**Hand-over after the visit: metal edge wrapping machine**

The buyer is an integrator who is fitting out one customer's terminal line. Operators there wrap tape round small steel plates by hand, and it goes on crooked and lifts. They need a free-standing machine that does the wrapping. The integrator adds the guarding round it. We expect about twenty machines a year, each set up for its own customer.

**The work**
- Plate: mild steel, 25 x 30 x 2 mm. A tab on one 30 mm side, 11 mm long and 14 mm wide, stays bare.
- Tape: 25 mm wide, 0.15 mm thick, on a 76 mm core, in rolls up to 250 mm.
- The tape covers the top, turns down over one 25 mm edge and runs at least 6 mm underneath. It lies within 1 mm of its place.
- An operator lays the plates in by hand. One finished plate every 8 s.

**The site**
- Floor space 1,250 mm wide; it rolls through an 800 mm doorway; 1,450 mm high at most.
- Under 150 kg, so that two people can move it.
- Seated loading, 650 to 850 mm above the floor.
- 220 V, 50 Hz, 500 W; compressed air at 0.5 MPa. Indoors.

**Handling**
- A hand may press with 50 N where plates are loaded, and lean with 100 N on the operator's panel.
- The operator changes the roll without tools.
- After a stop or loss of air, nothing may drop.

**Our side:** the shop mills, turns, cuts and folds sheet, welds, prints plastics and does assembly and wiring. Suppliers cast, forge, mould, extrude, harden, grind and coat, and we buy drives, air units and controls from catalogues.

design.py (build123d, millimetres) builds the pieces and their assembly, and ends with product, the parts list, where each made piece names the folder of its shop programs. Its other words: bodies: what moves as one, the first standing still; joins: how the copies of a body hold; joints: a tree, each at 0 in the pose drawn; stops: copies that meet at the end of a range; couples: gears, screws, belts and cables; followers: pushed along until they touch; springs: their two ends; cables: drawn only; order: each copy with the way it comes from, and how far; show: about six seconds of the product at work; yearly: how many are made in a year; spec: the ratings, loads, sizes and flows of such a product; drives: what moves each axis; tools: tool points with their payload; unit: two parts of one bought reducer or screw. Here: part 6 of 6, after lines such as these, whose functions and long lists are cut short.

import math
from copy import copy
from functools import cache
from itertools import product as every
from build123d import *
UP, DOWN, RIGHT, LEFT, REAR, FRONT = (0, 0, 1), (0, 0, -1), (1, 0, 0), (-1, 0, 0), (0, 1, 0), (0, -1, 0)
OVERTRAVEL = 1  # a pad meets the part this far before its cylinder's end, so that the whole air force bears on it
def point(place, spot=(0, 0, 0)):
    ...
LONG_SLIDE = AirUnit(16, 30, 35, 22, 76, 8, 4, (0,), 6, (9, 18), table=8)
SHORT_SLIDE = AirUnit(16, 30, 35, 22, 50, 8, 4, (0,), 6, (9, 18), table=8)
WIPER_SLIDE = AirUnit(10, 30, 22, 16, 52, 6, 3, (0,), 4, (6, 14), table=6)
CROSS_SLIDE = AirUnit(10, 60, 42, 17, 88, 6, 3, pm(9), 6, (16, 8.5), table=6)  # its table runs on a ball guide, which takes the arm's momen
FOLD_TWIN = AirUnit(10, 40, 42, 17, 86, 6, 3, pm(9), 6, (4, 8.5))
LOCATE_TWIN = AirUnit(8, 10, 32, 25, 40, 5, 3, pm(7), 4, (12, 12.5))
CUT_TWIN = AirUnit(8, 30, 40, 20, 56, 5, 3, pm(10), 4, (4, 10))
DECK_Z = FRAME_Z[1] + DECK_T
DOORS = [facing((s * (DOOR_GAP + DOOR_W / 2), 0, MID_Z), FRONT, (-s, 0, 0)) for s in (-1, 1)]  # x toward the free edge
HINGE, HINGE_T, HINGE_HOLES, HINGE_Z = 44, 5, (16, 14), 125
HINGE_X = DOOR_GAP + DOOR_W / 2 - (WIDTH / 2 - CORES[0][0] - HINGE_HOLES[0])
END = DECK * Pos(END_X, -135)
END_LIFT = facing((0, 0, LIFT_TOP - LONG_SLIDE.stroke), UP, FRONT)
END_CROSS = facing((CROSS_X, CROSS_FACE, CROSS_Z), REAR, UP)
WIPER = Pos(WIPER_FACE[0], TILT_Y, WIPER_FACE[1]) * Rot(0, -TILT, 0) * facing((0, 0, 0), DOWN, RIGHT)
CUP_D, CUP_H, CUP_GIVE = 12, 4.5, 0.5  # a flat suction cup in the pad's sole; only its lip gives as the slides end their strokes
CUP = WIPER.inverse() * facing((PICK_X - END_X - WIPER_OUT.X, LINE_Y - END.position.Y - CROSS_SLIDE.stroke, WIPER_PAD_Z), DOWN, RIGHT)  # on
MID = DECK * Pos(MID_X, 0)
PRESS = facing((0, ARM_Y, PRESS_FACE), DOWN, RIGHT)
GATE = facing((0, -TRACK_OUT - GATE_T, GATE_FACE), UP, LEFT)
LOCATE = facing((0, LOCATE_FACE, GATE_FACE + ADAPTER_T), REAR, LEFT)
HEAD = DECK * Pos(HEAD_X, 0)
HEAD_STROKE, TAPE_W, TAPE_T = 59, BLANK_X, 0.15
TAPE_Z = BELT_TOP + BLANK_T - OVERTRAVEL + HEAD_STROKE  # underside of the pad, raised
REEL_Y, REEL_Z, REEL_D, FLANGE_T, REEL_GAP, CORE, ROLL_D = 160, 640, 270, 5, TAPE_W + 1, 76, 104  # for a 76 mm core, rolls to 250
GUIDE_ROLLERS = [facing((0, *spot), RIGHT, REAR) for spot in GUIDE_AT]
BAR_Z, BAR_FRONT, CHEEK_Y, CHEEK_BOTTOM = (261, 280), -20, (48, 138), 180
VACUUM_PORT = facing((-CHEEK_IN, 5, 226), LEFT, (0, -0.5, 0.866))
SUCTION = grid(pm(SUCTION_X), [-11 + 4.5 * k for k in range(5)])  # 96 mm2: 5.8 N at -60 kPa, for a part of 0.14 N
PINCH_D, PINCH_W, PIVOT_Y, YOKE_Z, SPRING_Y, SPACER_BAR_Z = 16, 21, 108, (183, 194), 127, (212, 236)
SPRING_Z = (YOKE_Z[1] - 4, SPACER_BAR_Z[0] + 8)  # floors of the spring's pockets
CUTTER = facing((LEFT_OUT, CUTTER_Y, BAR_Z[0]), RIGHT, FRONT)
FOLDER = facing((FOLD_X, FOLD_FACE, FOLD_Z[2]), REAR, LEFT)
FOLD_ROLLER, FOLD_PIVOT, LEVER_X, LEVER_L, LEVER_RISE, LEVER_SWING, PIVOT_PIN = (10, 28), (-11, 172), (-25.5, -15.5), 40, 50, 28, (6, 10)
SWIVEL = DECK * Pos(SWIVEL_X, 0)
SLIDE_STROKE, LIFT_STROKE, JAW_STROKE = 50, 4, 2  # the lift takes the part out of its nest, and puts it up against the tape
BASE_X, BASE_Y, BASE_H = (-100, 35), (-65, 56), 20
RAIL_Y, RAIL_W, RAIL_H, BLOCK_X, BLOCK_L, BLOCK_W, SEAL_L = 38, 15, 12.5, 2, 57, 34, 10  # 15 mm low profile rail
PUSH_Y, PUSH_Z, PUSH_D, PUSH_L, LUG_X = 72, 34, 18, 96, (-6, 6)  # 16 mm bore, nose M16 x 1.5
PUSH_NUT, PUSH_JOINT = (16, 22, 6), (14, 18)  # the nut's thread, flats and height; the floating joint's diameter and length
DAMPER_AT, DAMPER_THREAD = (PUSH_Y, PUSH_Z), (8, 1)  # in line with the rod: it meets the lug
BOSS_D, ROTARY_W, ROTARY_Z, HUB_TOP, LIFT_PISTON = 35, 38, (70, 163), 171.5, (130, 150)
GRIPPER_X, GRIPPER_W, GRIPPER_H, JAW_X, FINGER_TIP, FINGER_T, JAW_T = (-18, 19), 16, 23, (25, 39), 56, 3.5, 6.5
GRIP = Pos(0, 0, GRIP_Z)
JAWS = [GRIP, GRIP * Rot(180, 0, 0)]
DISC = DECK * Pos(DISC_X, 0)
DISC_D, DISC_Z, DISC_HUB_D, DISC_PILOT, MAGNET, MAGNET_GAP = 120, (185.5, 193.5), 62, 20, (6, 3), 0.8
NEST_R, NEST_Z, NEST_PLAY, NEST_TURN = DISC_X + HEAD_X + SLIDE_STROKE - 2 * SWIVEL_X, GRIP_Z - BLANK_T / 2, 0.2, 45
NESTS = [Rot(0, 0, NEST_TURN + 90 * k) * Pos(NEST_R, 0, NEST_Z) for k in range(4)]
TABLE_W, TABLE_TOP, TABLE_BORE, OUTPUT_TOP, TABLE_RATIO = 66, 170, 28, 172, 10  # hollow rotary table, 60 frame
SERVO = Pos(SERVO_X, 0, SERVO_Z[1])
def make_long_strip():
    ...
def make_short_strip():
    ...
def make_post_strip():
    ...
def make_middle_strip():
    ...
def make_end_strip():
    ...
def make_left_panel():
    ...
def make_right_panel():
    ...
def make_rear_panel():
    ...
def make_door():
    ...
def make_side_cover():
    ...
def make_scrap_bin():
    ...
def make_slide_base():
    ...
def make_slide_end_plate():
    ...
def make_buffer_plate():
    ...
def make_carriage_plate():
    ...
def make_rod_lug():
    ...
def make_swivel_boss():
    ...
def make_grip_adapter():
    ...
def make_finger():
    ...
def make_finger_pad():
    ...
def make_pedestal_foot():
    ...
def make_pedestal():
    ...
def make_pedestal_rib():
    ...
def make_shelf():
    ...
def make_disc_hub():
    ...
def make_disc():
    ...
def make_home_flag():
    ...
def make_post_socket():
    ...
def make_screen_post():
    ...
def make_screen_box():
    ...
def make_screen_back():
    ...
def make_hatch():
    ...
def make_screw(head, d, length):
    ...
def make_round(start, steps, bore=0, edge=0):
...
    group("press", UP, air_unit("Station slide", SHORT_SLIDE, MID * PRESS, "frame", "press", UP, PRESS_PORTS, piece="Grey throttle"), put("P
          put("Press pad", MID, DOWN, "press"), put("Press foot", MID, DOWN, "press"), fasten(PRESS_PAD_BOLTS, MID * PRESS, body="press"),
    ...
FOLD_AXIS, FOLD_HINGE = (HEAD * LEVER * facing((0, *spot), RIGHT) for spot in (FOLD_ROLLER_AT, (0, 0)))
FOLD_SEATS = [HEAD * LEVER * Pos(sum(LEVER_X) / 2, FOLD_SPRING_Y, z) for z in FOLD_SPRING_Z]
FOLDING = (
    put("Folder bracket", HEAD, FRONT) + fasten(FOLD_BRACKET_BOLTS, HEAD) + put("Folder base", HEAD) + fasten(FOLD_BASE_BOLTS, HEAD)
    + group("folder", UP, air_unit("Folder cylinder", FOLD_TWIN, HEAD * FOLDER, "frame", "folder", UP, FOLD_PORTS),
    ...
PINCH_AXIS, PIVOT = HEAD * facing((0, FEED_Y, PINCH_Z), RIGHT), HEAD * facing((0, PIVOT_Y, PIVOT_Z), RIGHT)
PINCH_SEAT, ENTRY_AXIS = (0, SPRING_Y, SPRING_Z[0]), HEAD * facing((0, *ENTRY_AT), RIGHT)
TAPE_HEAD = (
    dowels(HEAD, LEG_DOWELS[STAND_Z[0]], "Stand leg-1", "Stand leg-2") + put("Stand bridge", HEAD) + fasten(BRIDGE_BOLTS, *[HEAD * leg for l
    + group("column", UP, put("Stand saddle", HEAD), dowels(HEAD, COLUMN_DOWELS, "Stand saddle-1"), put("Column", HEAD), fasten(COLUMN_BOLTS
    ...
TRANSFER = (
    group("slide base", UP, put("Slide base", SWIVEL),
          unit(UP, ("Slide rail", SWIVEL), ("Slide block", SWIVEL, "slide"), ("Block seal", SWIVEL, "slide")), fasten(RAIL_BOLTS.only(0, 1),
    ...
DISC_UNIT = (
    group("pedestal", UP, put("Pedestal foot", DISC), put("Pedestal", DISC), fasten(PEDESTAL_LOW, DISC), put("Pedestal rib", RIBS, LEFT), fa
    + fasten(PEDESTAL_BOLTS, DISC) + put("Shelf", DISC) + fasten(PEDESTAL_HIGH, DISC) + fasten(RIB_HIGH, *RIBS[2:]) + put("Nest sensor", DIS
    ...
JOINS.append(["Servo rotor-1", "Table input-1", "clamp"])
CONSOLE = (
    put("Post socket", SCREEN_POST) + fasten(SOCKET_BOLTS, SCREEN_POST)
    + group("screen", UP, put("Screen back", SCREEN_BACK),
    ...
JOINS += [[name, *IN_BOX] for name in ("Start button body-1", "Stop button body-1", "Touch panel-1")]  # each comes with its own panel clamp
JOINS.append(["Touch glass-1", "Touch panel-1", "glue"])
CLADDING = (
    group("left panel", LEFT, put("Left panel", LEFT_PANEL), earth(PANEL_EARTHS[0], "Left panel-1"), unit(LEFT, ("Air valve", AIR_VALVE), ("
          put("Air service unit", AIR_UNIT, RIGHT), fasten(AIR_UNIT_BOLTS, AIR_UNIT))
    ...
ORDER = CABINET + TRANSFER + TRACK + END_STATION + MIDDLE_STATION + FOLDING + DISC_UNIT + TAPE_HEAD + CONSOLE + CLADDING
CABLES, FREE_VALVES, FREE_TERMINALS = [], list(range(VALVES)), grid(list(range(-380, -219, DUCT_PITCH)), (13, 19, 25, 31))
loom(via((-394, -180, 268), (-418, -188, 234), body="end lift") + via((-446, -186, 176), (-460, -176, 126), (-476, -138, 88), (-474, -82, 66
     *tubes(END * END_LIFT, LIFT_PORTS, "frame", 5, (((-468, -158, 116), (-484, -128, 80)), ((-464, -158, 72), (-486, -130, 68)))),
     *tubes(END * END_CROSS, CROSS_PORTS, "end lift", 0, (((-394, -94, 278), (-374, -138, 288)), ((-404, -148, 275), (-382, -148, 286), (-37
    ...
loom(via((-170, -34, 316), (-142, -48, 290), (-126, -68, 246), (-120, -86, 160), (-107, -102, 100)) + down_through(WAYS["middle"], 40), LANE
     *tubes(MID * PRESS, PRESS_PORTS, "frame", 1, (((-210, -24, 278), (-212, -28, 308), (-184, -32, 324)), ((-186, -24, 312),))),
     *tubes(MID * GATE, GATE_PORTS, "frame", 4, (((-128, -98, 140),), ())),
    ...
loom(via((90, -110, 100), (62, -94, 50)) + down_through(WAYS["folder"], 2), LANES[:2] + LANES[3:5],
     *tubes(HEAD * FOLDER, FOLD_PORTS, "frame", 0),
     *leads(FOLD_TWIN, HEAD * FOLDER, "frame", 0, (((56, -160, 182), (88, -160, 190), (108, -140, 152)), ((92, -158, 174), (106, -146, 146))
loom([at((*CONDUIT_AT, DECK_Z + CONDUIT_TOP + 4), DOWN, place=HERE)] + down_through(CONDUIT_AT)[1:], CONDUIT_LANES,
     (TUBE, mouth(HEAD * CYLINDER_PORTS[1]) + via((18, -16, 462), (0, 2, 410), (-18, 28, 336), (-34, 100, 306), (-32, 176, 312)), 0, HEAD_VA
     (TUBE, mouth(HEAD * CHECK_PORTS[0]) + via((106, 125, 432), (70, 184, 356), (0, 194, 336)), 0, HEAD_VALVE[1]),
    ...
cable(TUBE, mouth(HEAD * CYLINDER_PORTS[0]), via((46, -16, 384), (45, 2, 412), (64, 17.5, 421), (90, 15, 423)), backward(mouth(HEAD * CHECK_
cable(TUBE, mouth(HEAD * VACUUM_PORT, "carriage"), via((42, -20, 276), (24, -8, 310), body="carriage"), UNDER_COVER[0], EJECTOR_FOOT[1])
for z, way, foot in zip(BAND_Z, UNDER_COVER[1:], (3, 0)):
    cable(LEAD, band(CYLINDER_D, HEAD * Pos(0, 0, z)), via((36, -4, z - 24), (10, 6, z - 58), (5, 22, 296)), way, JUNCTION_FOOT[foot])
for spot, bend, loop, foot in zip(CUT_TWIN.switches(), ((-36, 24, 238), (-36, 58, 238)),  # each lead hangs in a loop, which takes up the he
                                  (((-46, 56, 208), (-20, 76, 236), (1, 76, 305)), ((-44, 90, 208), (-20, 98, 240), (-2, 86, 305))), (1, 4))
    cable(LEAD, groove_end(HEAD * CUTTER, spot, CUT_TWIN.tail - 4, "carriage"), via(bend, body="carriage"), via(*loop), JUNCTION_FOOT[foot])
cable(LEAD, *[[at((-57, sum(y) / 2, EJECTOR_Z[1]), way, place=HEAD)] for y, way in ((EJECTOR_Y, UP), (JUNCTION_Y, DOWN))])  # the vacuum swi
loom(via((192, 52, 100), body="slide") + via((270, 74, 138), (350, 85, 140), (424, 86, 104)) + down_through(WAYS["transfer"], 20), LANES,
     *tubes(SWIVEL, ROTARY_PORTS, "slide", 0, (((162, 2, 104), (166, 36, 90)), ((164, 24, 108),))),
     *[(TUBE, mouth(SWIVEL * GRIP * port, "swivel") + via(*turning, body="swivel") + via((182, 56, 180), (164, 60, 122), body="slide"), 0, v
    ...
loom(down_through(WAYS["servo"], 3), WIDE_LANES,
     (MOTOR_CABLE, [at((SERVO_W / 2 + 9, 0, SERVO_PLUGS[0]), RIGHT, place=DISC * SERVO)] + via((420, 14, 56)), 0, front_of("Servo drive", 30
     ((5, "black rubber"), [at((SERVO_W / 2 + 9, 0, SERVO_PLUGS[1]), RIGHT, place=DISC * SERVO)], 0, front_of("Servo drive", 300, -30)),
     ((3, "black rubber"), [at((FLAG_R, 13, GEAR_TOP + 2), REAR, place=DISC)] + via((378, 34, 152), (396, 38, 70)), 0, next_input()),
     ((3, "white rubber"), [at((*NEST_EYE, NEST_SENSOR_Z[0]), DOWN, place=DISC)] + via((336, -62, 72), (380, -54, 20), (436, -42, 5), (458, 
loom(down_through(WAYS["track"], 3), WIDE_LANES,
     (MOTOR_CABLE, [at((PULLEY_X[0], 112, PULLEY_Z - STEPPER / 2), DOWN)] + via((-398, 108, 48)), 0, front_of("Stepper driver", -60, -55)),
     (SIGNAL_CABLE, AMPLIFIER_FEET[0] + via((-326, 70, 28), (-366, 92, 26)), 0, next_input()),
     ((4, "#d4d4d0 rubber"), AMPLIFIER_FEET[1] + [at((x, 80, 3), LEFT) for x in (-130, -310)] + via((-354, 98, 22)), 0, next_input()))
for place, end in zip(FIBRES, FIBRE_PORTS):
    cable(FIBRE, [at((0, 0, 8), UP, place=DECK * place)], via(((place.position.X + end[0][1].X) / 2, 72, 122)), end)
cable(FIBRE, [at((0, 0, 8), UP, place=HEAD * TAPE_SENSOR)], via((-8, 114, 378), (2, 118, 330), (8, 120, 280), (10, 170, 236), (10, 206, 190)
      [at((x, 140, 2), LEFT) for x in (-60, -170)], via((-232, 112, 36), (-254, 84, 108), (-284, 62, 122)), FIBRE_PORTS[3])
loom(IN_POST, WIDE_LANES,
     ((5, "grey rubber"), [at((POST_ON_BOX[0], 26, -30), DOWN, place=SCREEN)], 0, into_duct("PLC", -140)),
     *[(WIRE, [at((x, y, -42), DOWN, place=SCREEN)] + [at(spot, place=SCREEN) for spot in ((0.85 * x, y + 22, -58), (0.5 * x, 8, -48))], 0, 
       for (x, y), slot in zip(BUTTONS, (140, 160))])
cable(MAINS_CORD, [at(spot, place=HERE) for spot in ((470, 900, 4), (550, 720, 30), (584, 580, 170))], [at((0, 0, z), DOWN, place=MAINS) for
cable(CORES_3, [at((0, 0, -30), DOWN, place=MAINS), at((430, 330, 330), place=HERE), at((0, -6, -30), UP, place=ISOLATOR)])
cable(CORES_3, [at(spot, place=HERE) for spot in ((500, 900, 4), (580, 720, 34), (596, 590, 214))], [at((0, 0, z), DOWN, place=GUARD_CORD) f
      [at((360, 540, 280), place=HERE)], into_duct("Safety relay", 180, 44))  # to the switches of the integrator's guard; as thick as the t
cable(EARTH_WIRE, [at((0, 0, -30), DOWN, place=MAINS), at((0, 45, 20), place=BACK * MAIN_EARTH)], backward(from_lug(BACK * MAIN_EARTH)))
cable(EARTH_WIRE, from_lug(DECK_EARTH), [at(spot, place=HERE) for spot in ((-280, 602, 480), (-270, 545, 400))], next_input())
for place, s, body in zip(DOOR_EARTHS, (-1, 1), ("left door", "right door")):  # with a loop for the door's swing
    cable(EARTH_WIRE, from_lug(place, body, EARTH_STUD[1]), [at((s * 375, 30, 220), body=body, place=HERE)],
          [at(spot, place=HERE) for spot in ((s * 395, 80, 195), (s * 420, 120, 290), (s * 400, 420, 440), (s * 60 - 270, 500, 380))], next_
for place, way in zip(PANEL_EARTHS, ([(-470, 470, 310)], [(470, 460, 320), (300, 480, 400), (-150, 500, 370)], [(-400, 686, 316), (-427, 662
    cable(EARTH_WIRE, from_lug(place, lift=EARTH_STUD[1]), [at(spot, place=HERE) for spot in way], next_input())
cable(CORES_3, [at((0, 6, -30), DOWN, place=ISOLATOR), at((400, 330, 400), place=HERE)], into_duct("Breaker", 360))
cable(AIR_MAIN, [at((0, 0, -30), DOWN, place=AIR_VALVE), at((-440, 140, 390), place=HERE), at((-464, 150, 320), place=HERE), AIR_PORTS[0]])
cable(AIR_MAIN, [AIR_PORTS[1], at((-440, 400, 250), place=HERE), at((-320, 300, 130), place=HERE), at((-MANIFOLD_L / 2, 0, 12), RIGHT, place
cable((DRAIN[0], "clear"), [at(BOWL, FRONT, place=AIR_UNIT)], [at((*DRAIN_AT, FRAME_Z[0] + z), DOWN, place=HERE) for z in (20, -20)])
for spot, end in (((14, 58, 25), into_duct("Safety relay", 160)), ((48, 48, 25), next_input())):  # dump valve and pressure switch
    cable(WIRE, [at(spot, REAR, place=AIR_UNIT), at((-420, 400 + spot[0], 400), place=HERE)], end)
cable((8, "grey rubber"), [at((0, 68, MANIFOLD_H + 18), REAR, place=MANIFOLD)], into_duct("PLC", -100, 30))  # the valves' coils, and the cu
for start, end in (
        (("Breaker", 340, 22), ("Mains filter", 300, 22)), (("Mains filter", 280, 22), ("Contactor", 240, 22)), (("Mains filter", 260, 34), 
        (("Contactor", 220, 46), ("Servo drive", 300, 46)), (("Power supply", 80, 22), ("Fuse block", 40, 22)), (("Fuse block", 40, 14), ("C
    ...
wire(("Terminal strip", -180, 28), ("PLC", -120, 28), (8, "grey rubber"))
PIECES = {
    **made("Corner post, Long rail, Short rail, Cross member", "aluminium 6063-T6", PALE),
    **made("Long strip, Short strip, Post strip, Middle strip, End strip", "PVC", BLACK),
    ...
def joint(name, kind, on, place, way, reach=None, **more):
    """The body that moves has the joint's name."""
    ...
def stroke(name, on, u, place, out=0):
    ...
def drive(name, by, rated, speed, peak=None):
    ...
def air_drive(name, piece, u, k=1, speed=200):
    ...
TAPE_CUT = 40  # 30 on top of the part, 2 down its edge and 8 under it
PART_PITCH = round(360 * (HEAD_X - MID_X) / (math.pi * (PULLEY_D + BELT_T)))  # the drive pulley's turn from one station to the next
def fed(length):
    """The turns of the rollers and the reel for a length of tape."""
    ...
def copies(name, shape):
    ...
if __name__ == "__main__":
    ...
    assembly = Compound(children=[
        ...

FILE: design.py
        *copies("Slide base", make_slide_base()),  # Slide base
        *copies("Slide rail", make_slide_rail()),  # Slide rail
        *copies("Slide block", make_slide_block()),  # Slide block
        *copies("Block seal", make_block_seal()),  # Block seal
        *copies("Slide end plate", make_slide_end_plate()),  # Slide end plate
        *copies("Buffer plate", make_buffer_plate()),  # Buffer plate
        *copies("Damper", make_round(DAMPER_Z[0], [(8, DAMPER_Z[1] - 6), (5, DAMPER_Z[1])])),  # Damper
        *copies("Damper nut", make_nut(DAMPER_THREAD[0], 13, 4)),  # Damper nut
        *copies("Carriage plate", make_carriage_plate()),  # Carriage plate
        *copies("Rod lug", make_rod_lug()),  # Rod lug
        *copies("Swivel boss", make_swivel_boss()),  # Swivel boss
        *copies("Rotary actuator", make_rotary_body()),  # Rotary actuator
        *copies("Rotary actuator piston", make_rotary_piston()),  # Rotary actuator piston
        *copies("Rotary actuator table", make_rotary_table()),  # Rotary actuator table
        *copies("Gripper", make_gripper_body()),  # Gripper
        *copies("Gripper jaw", make_gripper_jaw()),  # Gripper jaw
        *copies("Finger", make_finger()),  # Finger
        *copies("Finger pad", make_finger_pad()),  # Finger pad
        *copies("Grip adapter", make_grip_adapter()),  # Grip adapter
        *copies("Push cylinder", make_push_cylinder()),  # Push cylinder
        *copies("Push cylinder rod", make_push_rod()),  # Push cylinder rod
        *copies("Push cylinder switch", make_band_switch(PUSH_D)),  # Push cylinder switch
        *copies("Nose nut M16", make_nut(*PUSH_NUT)),  # Nose nut M16
        *copies("Push joint", make_push_joint()),  # Push joint
        *copies("Pedestal foot", make_pedestal_foot()),  # Pedestal foot
        *copies("Pedestal", make_pedestal()),  # Pedestal
        *copies("Pedestal rib", make_pedestal_rib()),  # Pedestal rib
        *copies("Shelf", make_shelf()),  # Shelf
        *copies("Nest sensor", make_nest_sensor()),  # Nest sensor
        *copies("Table housing", make_table_housing()),  # Table housing
        *copies("Table output", make_table_output()),  # Table output
        *copies("Table input", make_table_input()),  # Table input
        *copies("Servo motor", make_servo()),  # Servo motor
        *copies("Servo rotor", make_servo_rotor()),  # Servo rotor
        *copies("Home sensor", make_fork_sensor()),  # Home sensor
        *copies("Disc hub", make_disc_hub()),  # Disc hub
        *copies("Disc", make_disc()),  # Disc

        *copies("Magnet", make_round(0, [MAGNET], edge=0.2)),  # Magnet
        *copies("Home flag", make_home_flag()),  # Home flag
        *copies("Post socket", make_post_socket()),  # Post socket
        *copies("Screen back", make_screen_back()),  # Screen back
        *copies("Screen post", make_screen_post()),  # Screen post
        *copies("Screen box", make_screen_box()),  # Screen box
        *copies("Start button body", make_button_body(28, 7)),  # Start button body
        *copies("Start button", make_button_head(29, 7)),  # Start button
        *copies("Stop button body", make_button_body(36, 14)),  # Stop button body
        *copies("Stop button", make_button_head(40, 14)),  # Stop button
        *copies("Touch panel", make_touch_panel()),  # Touch panel
        *copies("Touch glass", make_touch_glass()),  # Touch glass
        *copies("Hatch", make_hatch()),  # Hatch
        *copies("Left panel", make_left_panel()),  # Left panel
        *copies("Earth stud", make_earth_stud()),  # Earth stud
        *copies("Earth nut", make_nut(5, 8, 4.7)),  # Earth nut
        *copies("Air valve", make_air_valve()),  # Air valve
        *copies("Air valve knob", make_air_knob()),  # Air valve knob
        *copies("Right panel", make_right_panel()),  # Right panel
        *copies("Isolator", make_panel_switch(68, 30)),  # Isolator
        *copies("Isolator knob", make_isolator_knob()),  # Isolator knob
        *copies("Isolator shroud", make_isolator_shroud()),  # Isolator shroud
        *copies("Cable gland", make_gland()),  # Cable gland
        *copies("Gland nut", make_gland_nut()),  # Gland nut
        *copies("Rear panel", make_rear_panel()),  # Rear panel
        *copies("Long strip", make_long_strip()),  # Long strip
        *copies("Short strip", make_short_strip()),  # Short strip
        *copies("Post strip", make_post_strip()),  # Post strip
        *copies("Middle strip", make_middle_strip()),  # Middle strip
        *copies("End strip", make_end_strip()),  # End strip
        *copies("Side cover", make_side_cover()),  # Side cover
        *copies("Door", make_door()),  # Door
        *copies("Handle", make_handle()),  # Handle
        *copies("Hinge post leaf", make_post_leaf()),  # Hinge post leaf
        *copies("Hinge door leaf", make_door_leaf()),  # Hinge door leaf
        *copies("Scrap bin", make_scrap_bin()),  # Scrap bin
        *copies("Button screw M3x6", make_screw("Button", 3, 6)),  # Button screw M3x6
        *copies("Button screw M3x10", make_screw("Button", 3, 10)),  # Button screw M3x10
        *copies("Button screw M3x12", make_screw("Button", 3, 12)),  # Button screw M3x12
        *copies("Button screw M3x16", make_screw("Button", 3, 16)),  # Button screw M3x16
        *copies("Button screw M4x8", make_screw("Button", 4, 8)),  # Button screw M4x8
        *copies("Button screw M4x10", make_screw("Button", 4, 10)),  # Button screw M4x10
        *copies("Button screw M4x12", make_screw("Button", 4, 12)),  # Button screw M4x12
        *copies("Button screw M5x8", make_screw("Button", 5, 8)),  # Button screw M5x8
        *copies("Button screw M5x10", make_screw("Button", 5, 10)),  # Button screw M5x10
        *copies("Button screw M5x45", make_screw("Button", 5, 45)),  # Button screw M5x45
        *copies("Button screw M6x10", make_screw("Button", 6, 10)),  # Button screw M6x10
        *copies("Button screw M6x14", make_screw("Button", 6, 14)),  # Button screw M6x14
        *copies("Button screw M8x16", make_screw("Button", 8, 16)),  # Button screw M8x16
        *copies("Button screw M8x20", make_screw("Button", 8, 20)),  # Button screw M8x20
        *copies("Cap screw M3x8", make_screw("Cap", 3, 8)),  # Cap screw M3x8
        *copies("Cap screw M3x10", make_screw("Cap", 3, 10)),  # Cap screw M3x10
        *copies("Cap screw M3x12", make_screw("Cap", 3, 12)),  # Cap screw M3x12
        *copies("Cap screw M3x16", make_screw("Cap", 3, 16)),  # Cap screw M3x16
        *copies("Cap screw M3x20", make_screw("Cap", 3, 20)),  # Cap screw M3x20
        *copies("Cap screw M3x25", make_screw("Cap", 3, 25)),  # Cap screw M3x25
        *copies("Cap screw M4x10", make_screw("Cap", 4, 10)),  # Cap screw M4x10
        *copies("Cap screw M4x12", make_screw("Cap", 4, 12)),  # Cap screw M4x12
        *copies("Cap screw M4x14", make_screw("Cap", 4, 14)),  # Cap screw M4x14
        *copies("Cap screw M4x16", make_screw("Cap", 4, 16)),  # Cap screw M4x16
        *copies("Cap screw M4x25", make_screw("Cap", 4, 25)),  # Cap screw M4x25
        *copies("Cap screw M4x30", make_screw("Cap", 4, 30)),  # Cap screw M4x30
        *copies("Cap screw M4x40", make_screw("Cap", 4, 40)),  # Cap screw M4x40
        *copies("Cap screw M4x50", make_screw("Cap", 4, 50)),  # Cap screw M4x50
        *copies("Cap screw M5x12", make_screw("Cap", 5, 12)),  # Cap screw M5x12
        *copies("Cap screw M5x14", make_screw("Cap", 5, 14)),  # Cap screw M5x14
        *copies("Cap screw M5x16", make_screw("Cap", 5, 16)),  # Cap screw M5x16
        *copies("Cap screw M6x16", make_screw("Cap", 6, 16)),  # Cap screw M6x16
        *copies("Cap screw M6x25", make_screw("Cap", 6, 25)),  # Cap screw M6x25
        *copies("Cap screw M6x30", make_screw("Cap", 6, 30)),  # Cap screw M6x30
        *copies("Cap screw M8x25", make_screw("Cap", 8, 25)),  # Cap screw M8x25
        *copies("Cap screw M8x30", make_screw("Cap", 8, 30)),  # Cap screw M8x30
        *copies("Countersunk screw M4x12", make_screw("Countersunk", 4, 12)),  # Countersunk screw M4x12
        *copies("Countersunk screw M5x10", make_screw("Countersunk", 5, 10)),  # Countersunk screw M5x10
        *copies("Countersunk screw M5x16", make_screw("Countersunk", 5, 16)),  # Countersunk screw M5x16
        *copies("Countersunk screw M8x25", make_screw("Countersunk", 8, 25)),  # Countersunk screw M8x25
        *copies("Countersunk screw M8x30", make_screw("Countersunk", 8, 30)),  # Countersunk screw M8x30
        *copies("Set screw M5x16", make_screw("Set", 5, 16)),  # Set screw M5x16
        *copies("Set screw M6x8", make_screw("Set", 6, 8)),  # Set screw M6x8
    ])

product = {
    "name": "Metal edge wrapping machine",
    "yearly": 20,
    "pieces": PIECES,
    "bodies": BODIES,
    "joins": JOINS,
    "joints": [
        stroke("end lift", "frame", LONG_SLIDE, END * END_LIFT, LONG_SLIDE.stroke), stroke("end cross", "end lift", CROSS_SLIDE, END * END_CROSS), stroke("wiper", "end cross", WIPER_SLIDE, END * WIPER),
        joint("drive pulley", "hinge", "frame", DRIVE_AT, UP), joint("idler", "hinge", "frame", IDLER_AT, UP),
        stroke("press", "frame", SHORT_SLIDE, MID * PRESS), stroke("gate", "frame", SHORT_SLIDE, MID * GATE), stroke("locator", "gate", LOCATE_TWIN, MID * LOCATE),
        joint("carriage", "slide", "frame", HEAD * Pos(0, 0, BAR_Z[1]), DOWN, [0, HEAD_STROKE]),
        joint("feed roller", "hinge", "carriage", FEED_AT, UP), joint("pinch arm", "hinge", "carriage", PIVOT, UP, [0, 30]), joint("pinch roller", "hinge", "pinch arm", PINCH_AXIS, UP),
        stroke("knife", "carriage", CUT_TWIN, HEAD * CUTTER),
        *[joint(f"guide roller {k}", "hinge", "frame", HEAD * place, UP) for k, place in enumerate(GUIDE_ROLLERS, 1)], joint("entry roller", "hinge", "carriage", ENTRY_AXIS, UP),
        joint("reel", "hinge", "frame", REEL_AT, UP, holds_by=["Brake disc-1", "Friction washer-1"]),
        stroke("folder", "frame", FOLD_TWIN, HEAD * FOLDER), joint("fold lever", "hinge", "folder", FOLD_HINGE, UP, [0, LEVER_SWING]), joint("folding roller", "hinge", "fold lever", FOLD_AXIS, UP),
        joint("slide", "slide", "frame", SWIVEL * Pos(BLOCK_X, RAIL_Y, BASE_H + RAIL_H), LEFT, [0, SLIDE_STROKE]),
        joint("lift", "slide", "slide", SWIVEL * Pos(0, 0, LIFT_PISTON[1]), UP, [0, LIFT_STROKE]), joint("swivel", "hinge", "lift", SWIVEL * GRIP, DOWN, [0, 180]),
        *[joint(name, "slide", "swivel", SWIVEL * jaw * Pos(JAW_X[0], 0), DOWN, [0, JAW_STROKE]) for name, jaw in zip(("upper jaw", "lower jaw"), JAWS)],
        joint("disc", "hinge", "frame", DISC * Pos(0, 0, OUTPUT_TOP), UP), joint("servo rotor", "hinge", "frame", DISC * SERVO, UP),
        *[joint(name, "hinge", "frame", place * Pos(HINGE_X, 0, HINGE_T), FRONT, [0, 180]) for name, place in zip(("left door", "right door"), DOORS)],
    ],
    "couples": [
        {"follows": "idler", "drive": "drive pulley", "between": ["Drive pulley-1", "Idler pulley-1"], "belt": "Belt-1"},
        {"follows": "pinch roller", "drive": "feed roller", "between": ["Pinch roller-1", "Feed roller-1"], "friction": True},
        {"follows": "servo rotor", "drive": "disc", "ratio": TABLE_RATIO, "between": ["Table input-1", "Table output-1"], "unit": True},
        {"follows": "lower jaw", "drive": "upper jaw", "ratio": 1, "between": ["Gripper jaw-2", "Gripper jaw-1"], "unit": True},
    ],
    "stops": [{"joint": "fold lever", "at": 0, "between": ["Fold lever-1", "Folder yoke-1"]}],
    "followers": [{"joint": "fold lever", "between": ["Folding roller-1", "Tamp pad-1"], "toward": -1}],
    "springs": [{"copy": "Pinch spring-1", "from": ["pinch arm", point(HEAD, PINCH_SEAT)], "to": ["carriage", point(HEAD, (0, SPRING_Y, SPRING_Z[1]))]},
                {"copy": "Fold spring-1", "from": ["folder", point(FOLD_SEATS[0])], "to": ["fold lever", point(FOLD_SEATS[1])]}],
    "drives": [  # belt and feed pull 23 N, and no cylinder pushes with more than 160 N
        air_drive("end lift", "End lift", LONG_SLIDE), air_drive("end cross", "Cross cylinder", CROSS_SLIDE), air_drive("wiper", "Wiper slide", WIPER_SLIDE),
        drive("drive pulley", ["Stepper motor-1", "Stepper rotor-1"], 0.55, 480, 0.7),
        air_drive("press", "Station slide", SHORT_SLIDE), air_drive("gate", "Station slide", SHORT_SLIDE, 2), air_drive("locator", "Locator cylinder", LOCATE_TWIN),
        drive("carriage", ["Head cylinder-1", "Head cylinder rod-1"], 132, 200), drive("feed roller", ["Stepper motor-2", "Stepper rotor-2"], 0.55, 1150, 0.7),
        air_drive("knife", "Cutter cylinder", CUT_TWIN, speed=300), air_drive("folder", "Folder cylinder", FOLD_TWIN),
        drive("slide", ["Push cylinder-1", "Push cylinder rod-1"], 100, 200), drive("lift", ["Rotary actuator-1", "Rotary actuator piston-1"], 100, 50),
        drive("swivel", ["Rotary actuator piston-1", "Rotary actuator table-1"], 1, 360), drive("upper jaw", ["Gripper-1", "Gripper jaw-1"], 17, 20), drive("disc", ["Servo motor-1", "Servo rotor-1"], 0.9, 720, 1.8),  # what the table's gears bear; the drive limits the motor to it
    ],
    "tools": [{"on": "Finger-2", "at": point(SWIVEL * GRIP, (FINGER_TIP - 4, 0, 0)), "payload_kg": 0.2}, {"on": "Tamp pad-1", "at": point(HEAD, (0, 0, TAPE_Z)), "payload_kg": 0.2},
              {"on": "Disc-1", "at": point(DISC * NESTS[1]), "payload_kg": 0.2}, {"on": "Wiper pad-1", "at": point(END * WIPER * CUP, (0, 0, CUP_H)), "payload_kg": 0.2}],
    # Supply rails, and what they feed:
    #   220 V 50 Hz, 6 A: cord, gland, isolator, breaker, filter; then the 24 V supply and, through the contactor, the servo drive (100 W, 3 A peak). Every terminal is finger-safe.
    #   24 V 10 A from the supply, through the fuse block: 6.3 A for both stepper drivers (2.8 A a phase), by way of the contactor; 3.15 A for PLC, touch panel and
    #   valve coils (0.1 A each); 1 A for the safety relay and the dump valve; 1 A for the sensors and their 0.14 mm2 leads.
    #   Earth: cord to the control plate's own screw; from the rail's earth terminals to the deck, the three panels and both doors; the servo by its cable.
    #   Air at 0.5 MPa: lockable valve, filter regulator, soft-start dump valve, manifold; one 5/2 valve and two 4 mm tubes to each of the 13 air axes,
    #   and one valve each for the head's ejector, the anvil's jets and the cup's ejector.
    #   Track stepper: driver 1, through the track's grommet. Feed stepper: driver 2, through the conduit. Servo: power and encoder cables to the servo drive.
    #   Two reed switches on every air axis, two fibre amplifiers, nest sensor, home sensor, pressure switch and the head's junction box (four reed switches and the
    #   vacuum switch): terminal strip, then PLC inputs. Valve coils: PLC outputs. No stroke starts before the switches of the one before it have answered.
    #   Stop button, in series with the guard's switches: two channels to the safety relay, which drops the contactor and the dump valve; the start button resets it, and the air comes back slowly.
    #   Check valves hold up the head, end lift, suction slide, press, gate and transfer lift, and a spring keeps the gripper shut. The end station's slides end their strokes with the cup above the belt.
    "cables": CABLES,
    "order": ORDER,
    "show": [  # one beat: a part goes from the disc to the tape and on to the belt, the one before it is pressed, and the one before that goes to the bin; the parts are not drawn
        {"move": {"disc": NEST_TURN, **fed(TAPE_CUT), "locator": LOCATE_TWIN.stroke, "end cross": CROSS_SLIDE.stroke, "wiper": WIPER_SLIDE.stroke}, "seconds": 0.5},
        {"move": {"upper jaw": JAW_STROKE - OVERTRAVEL / 2, "knife": CUT_TWIN.stroke, "press": SHORT_SLIDE.stroke - OVERTRAVEL, "end lift": -LONG_SLIDE.stroke}, "seconds": 0.35},
        {"move": {"lift": LIFT_STROKE, "knife": 0, "press": 0, "locator": 0, "end lift": 0}, "seconds": 0.35},
        {"move": {"swivel": 180, "gate": SHORT_SLIDE.stroke, "wiper": 0, "end cross": 0}, "seconds": 0.7},
        {"move": {"lift": 0}, "seconds": 0.15},
        {"move": {"slide": SLIDE_STROKE}, "seconds": 0.4},
        {"move": {"lift": LIFT_STROKE}, "seconds": 0.15},
        {"move": {"folder": FOLD_TWIN.stroke}, "seconds": 0.4},
        {"move": {"folder": 0}, "seconds": 0.3},
        {"move": {"upper jaw": 0}, "seconds": 0.15},
        {"move": {"slide": 0}, "seconds": 0.4},
        {"move": {"carriage": HEAD_STROKE - OVERTRAVEL, "swivel": 0, "lift": 0}, "seconds": 0.7},
        {"move": {"carriage": 0}, "seconds": 0.4},
        {"move": {"drive pulley": -PART_PITCH / 2}, "seconds": 0.65, "steady": True},
        {"move": {"drive pulley": -PART_PITCH, "gate": 0, "disc": NEST_TURN + 90}, "seconds": 0.65, "steady": True},
    ],
    "spec": {"grams": 130000,
             "volts": 220, "watts": 500, "size": [None, None, DECK_Z + REEL_Z + REEL_D / 2],
             "flows": [{"of": "air", "bar": 0.6, "in": point(HEAD, (*SUCTION[2], TAPE_Z + 1)), "out": point(HEAD * VACUUM_PORT, (0, 0, -7)), "bore": 3}]},  # the pad's vacuum
}
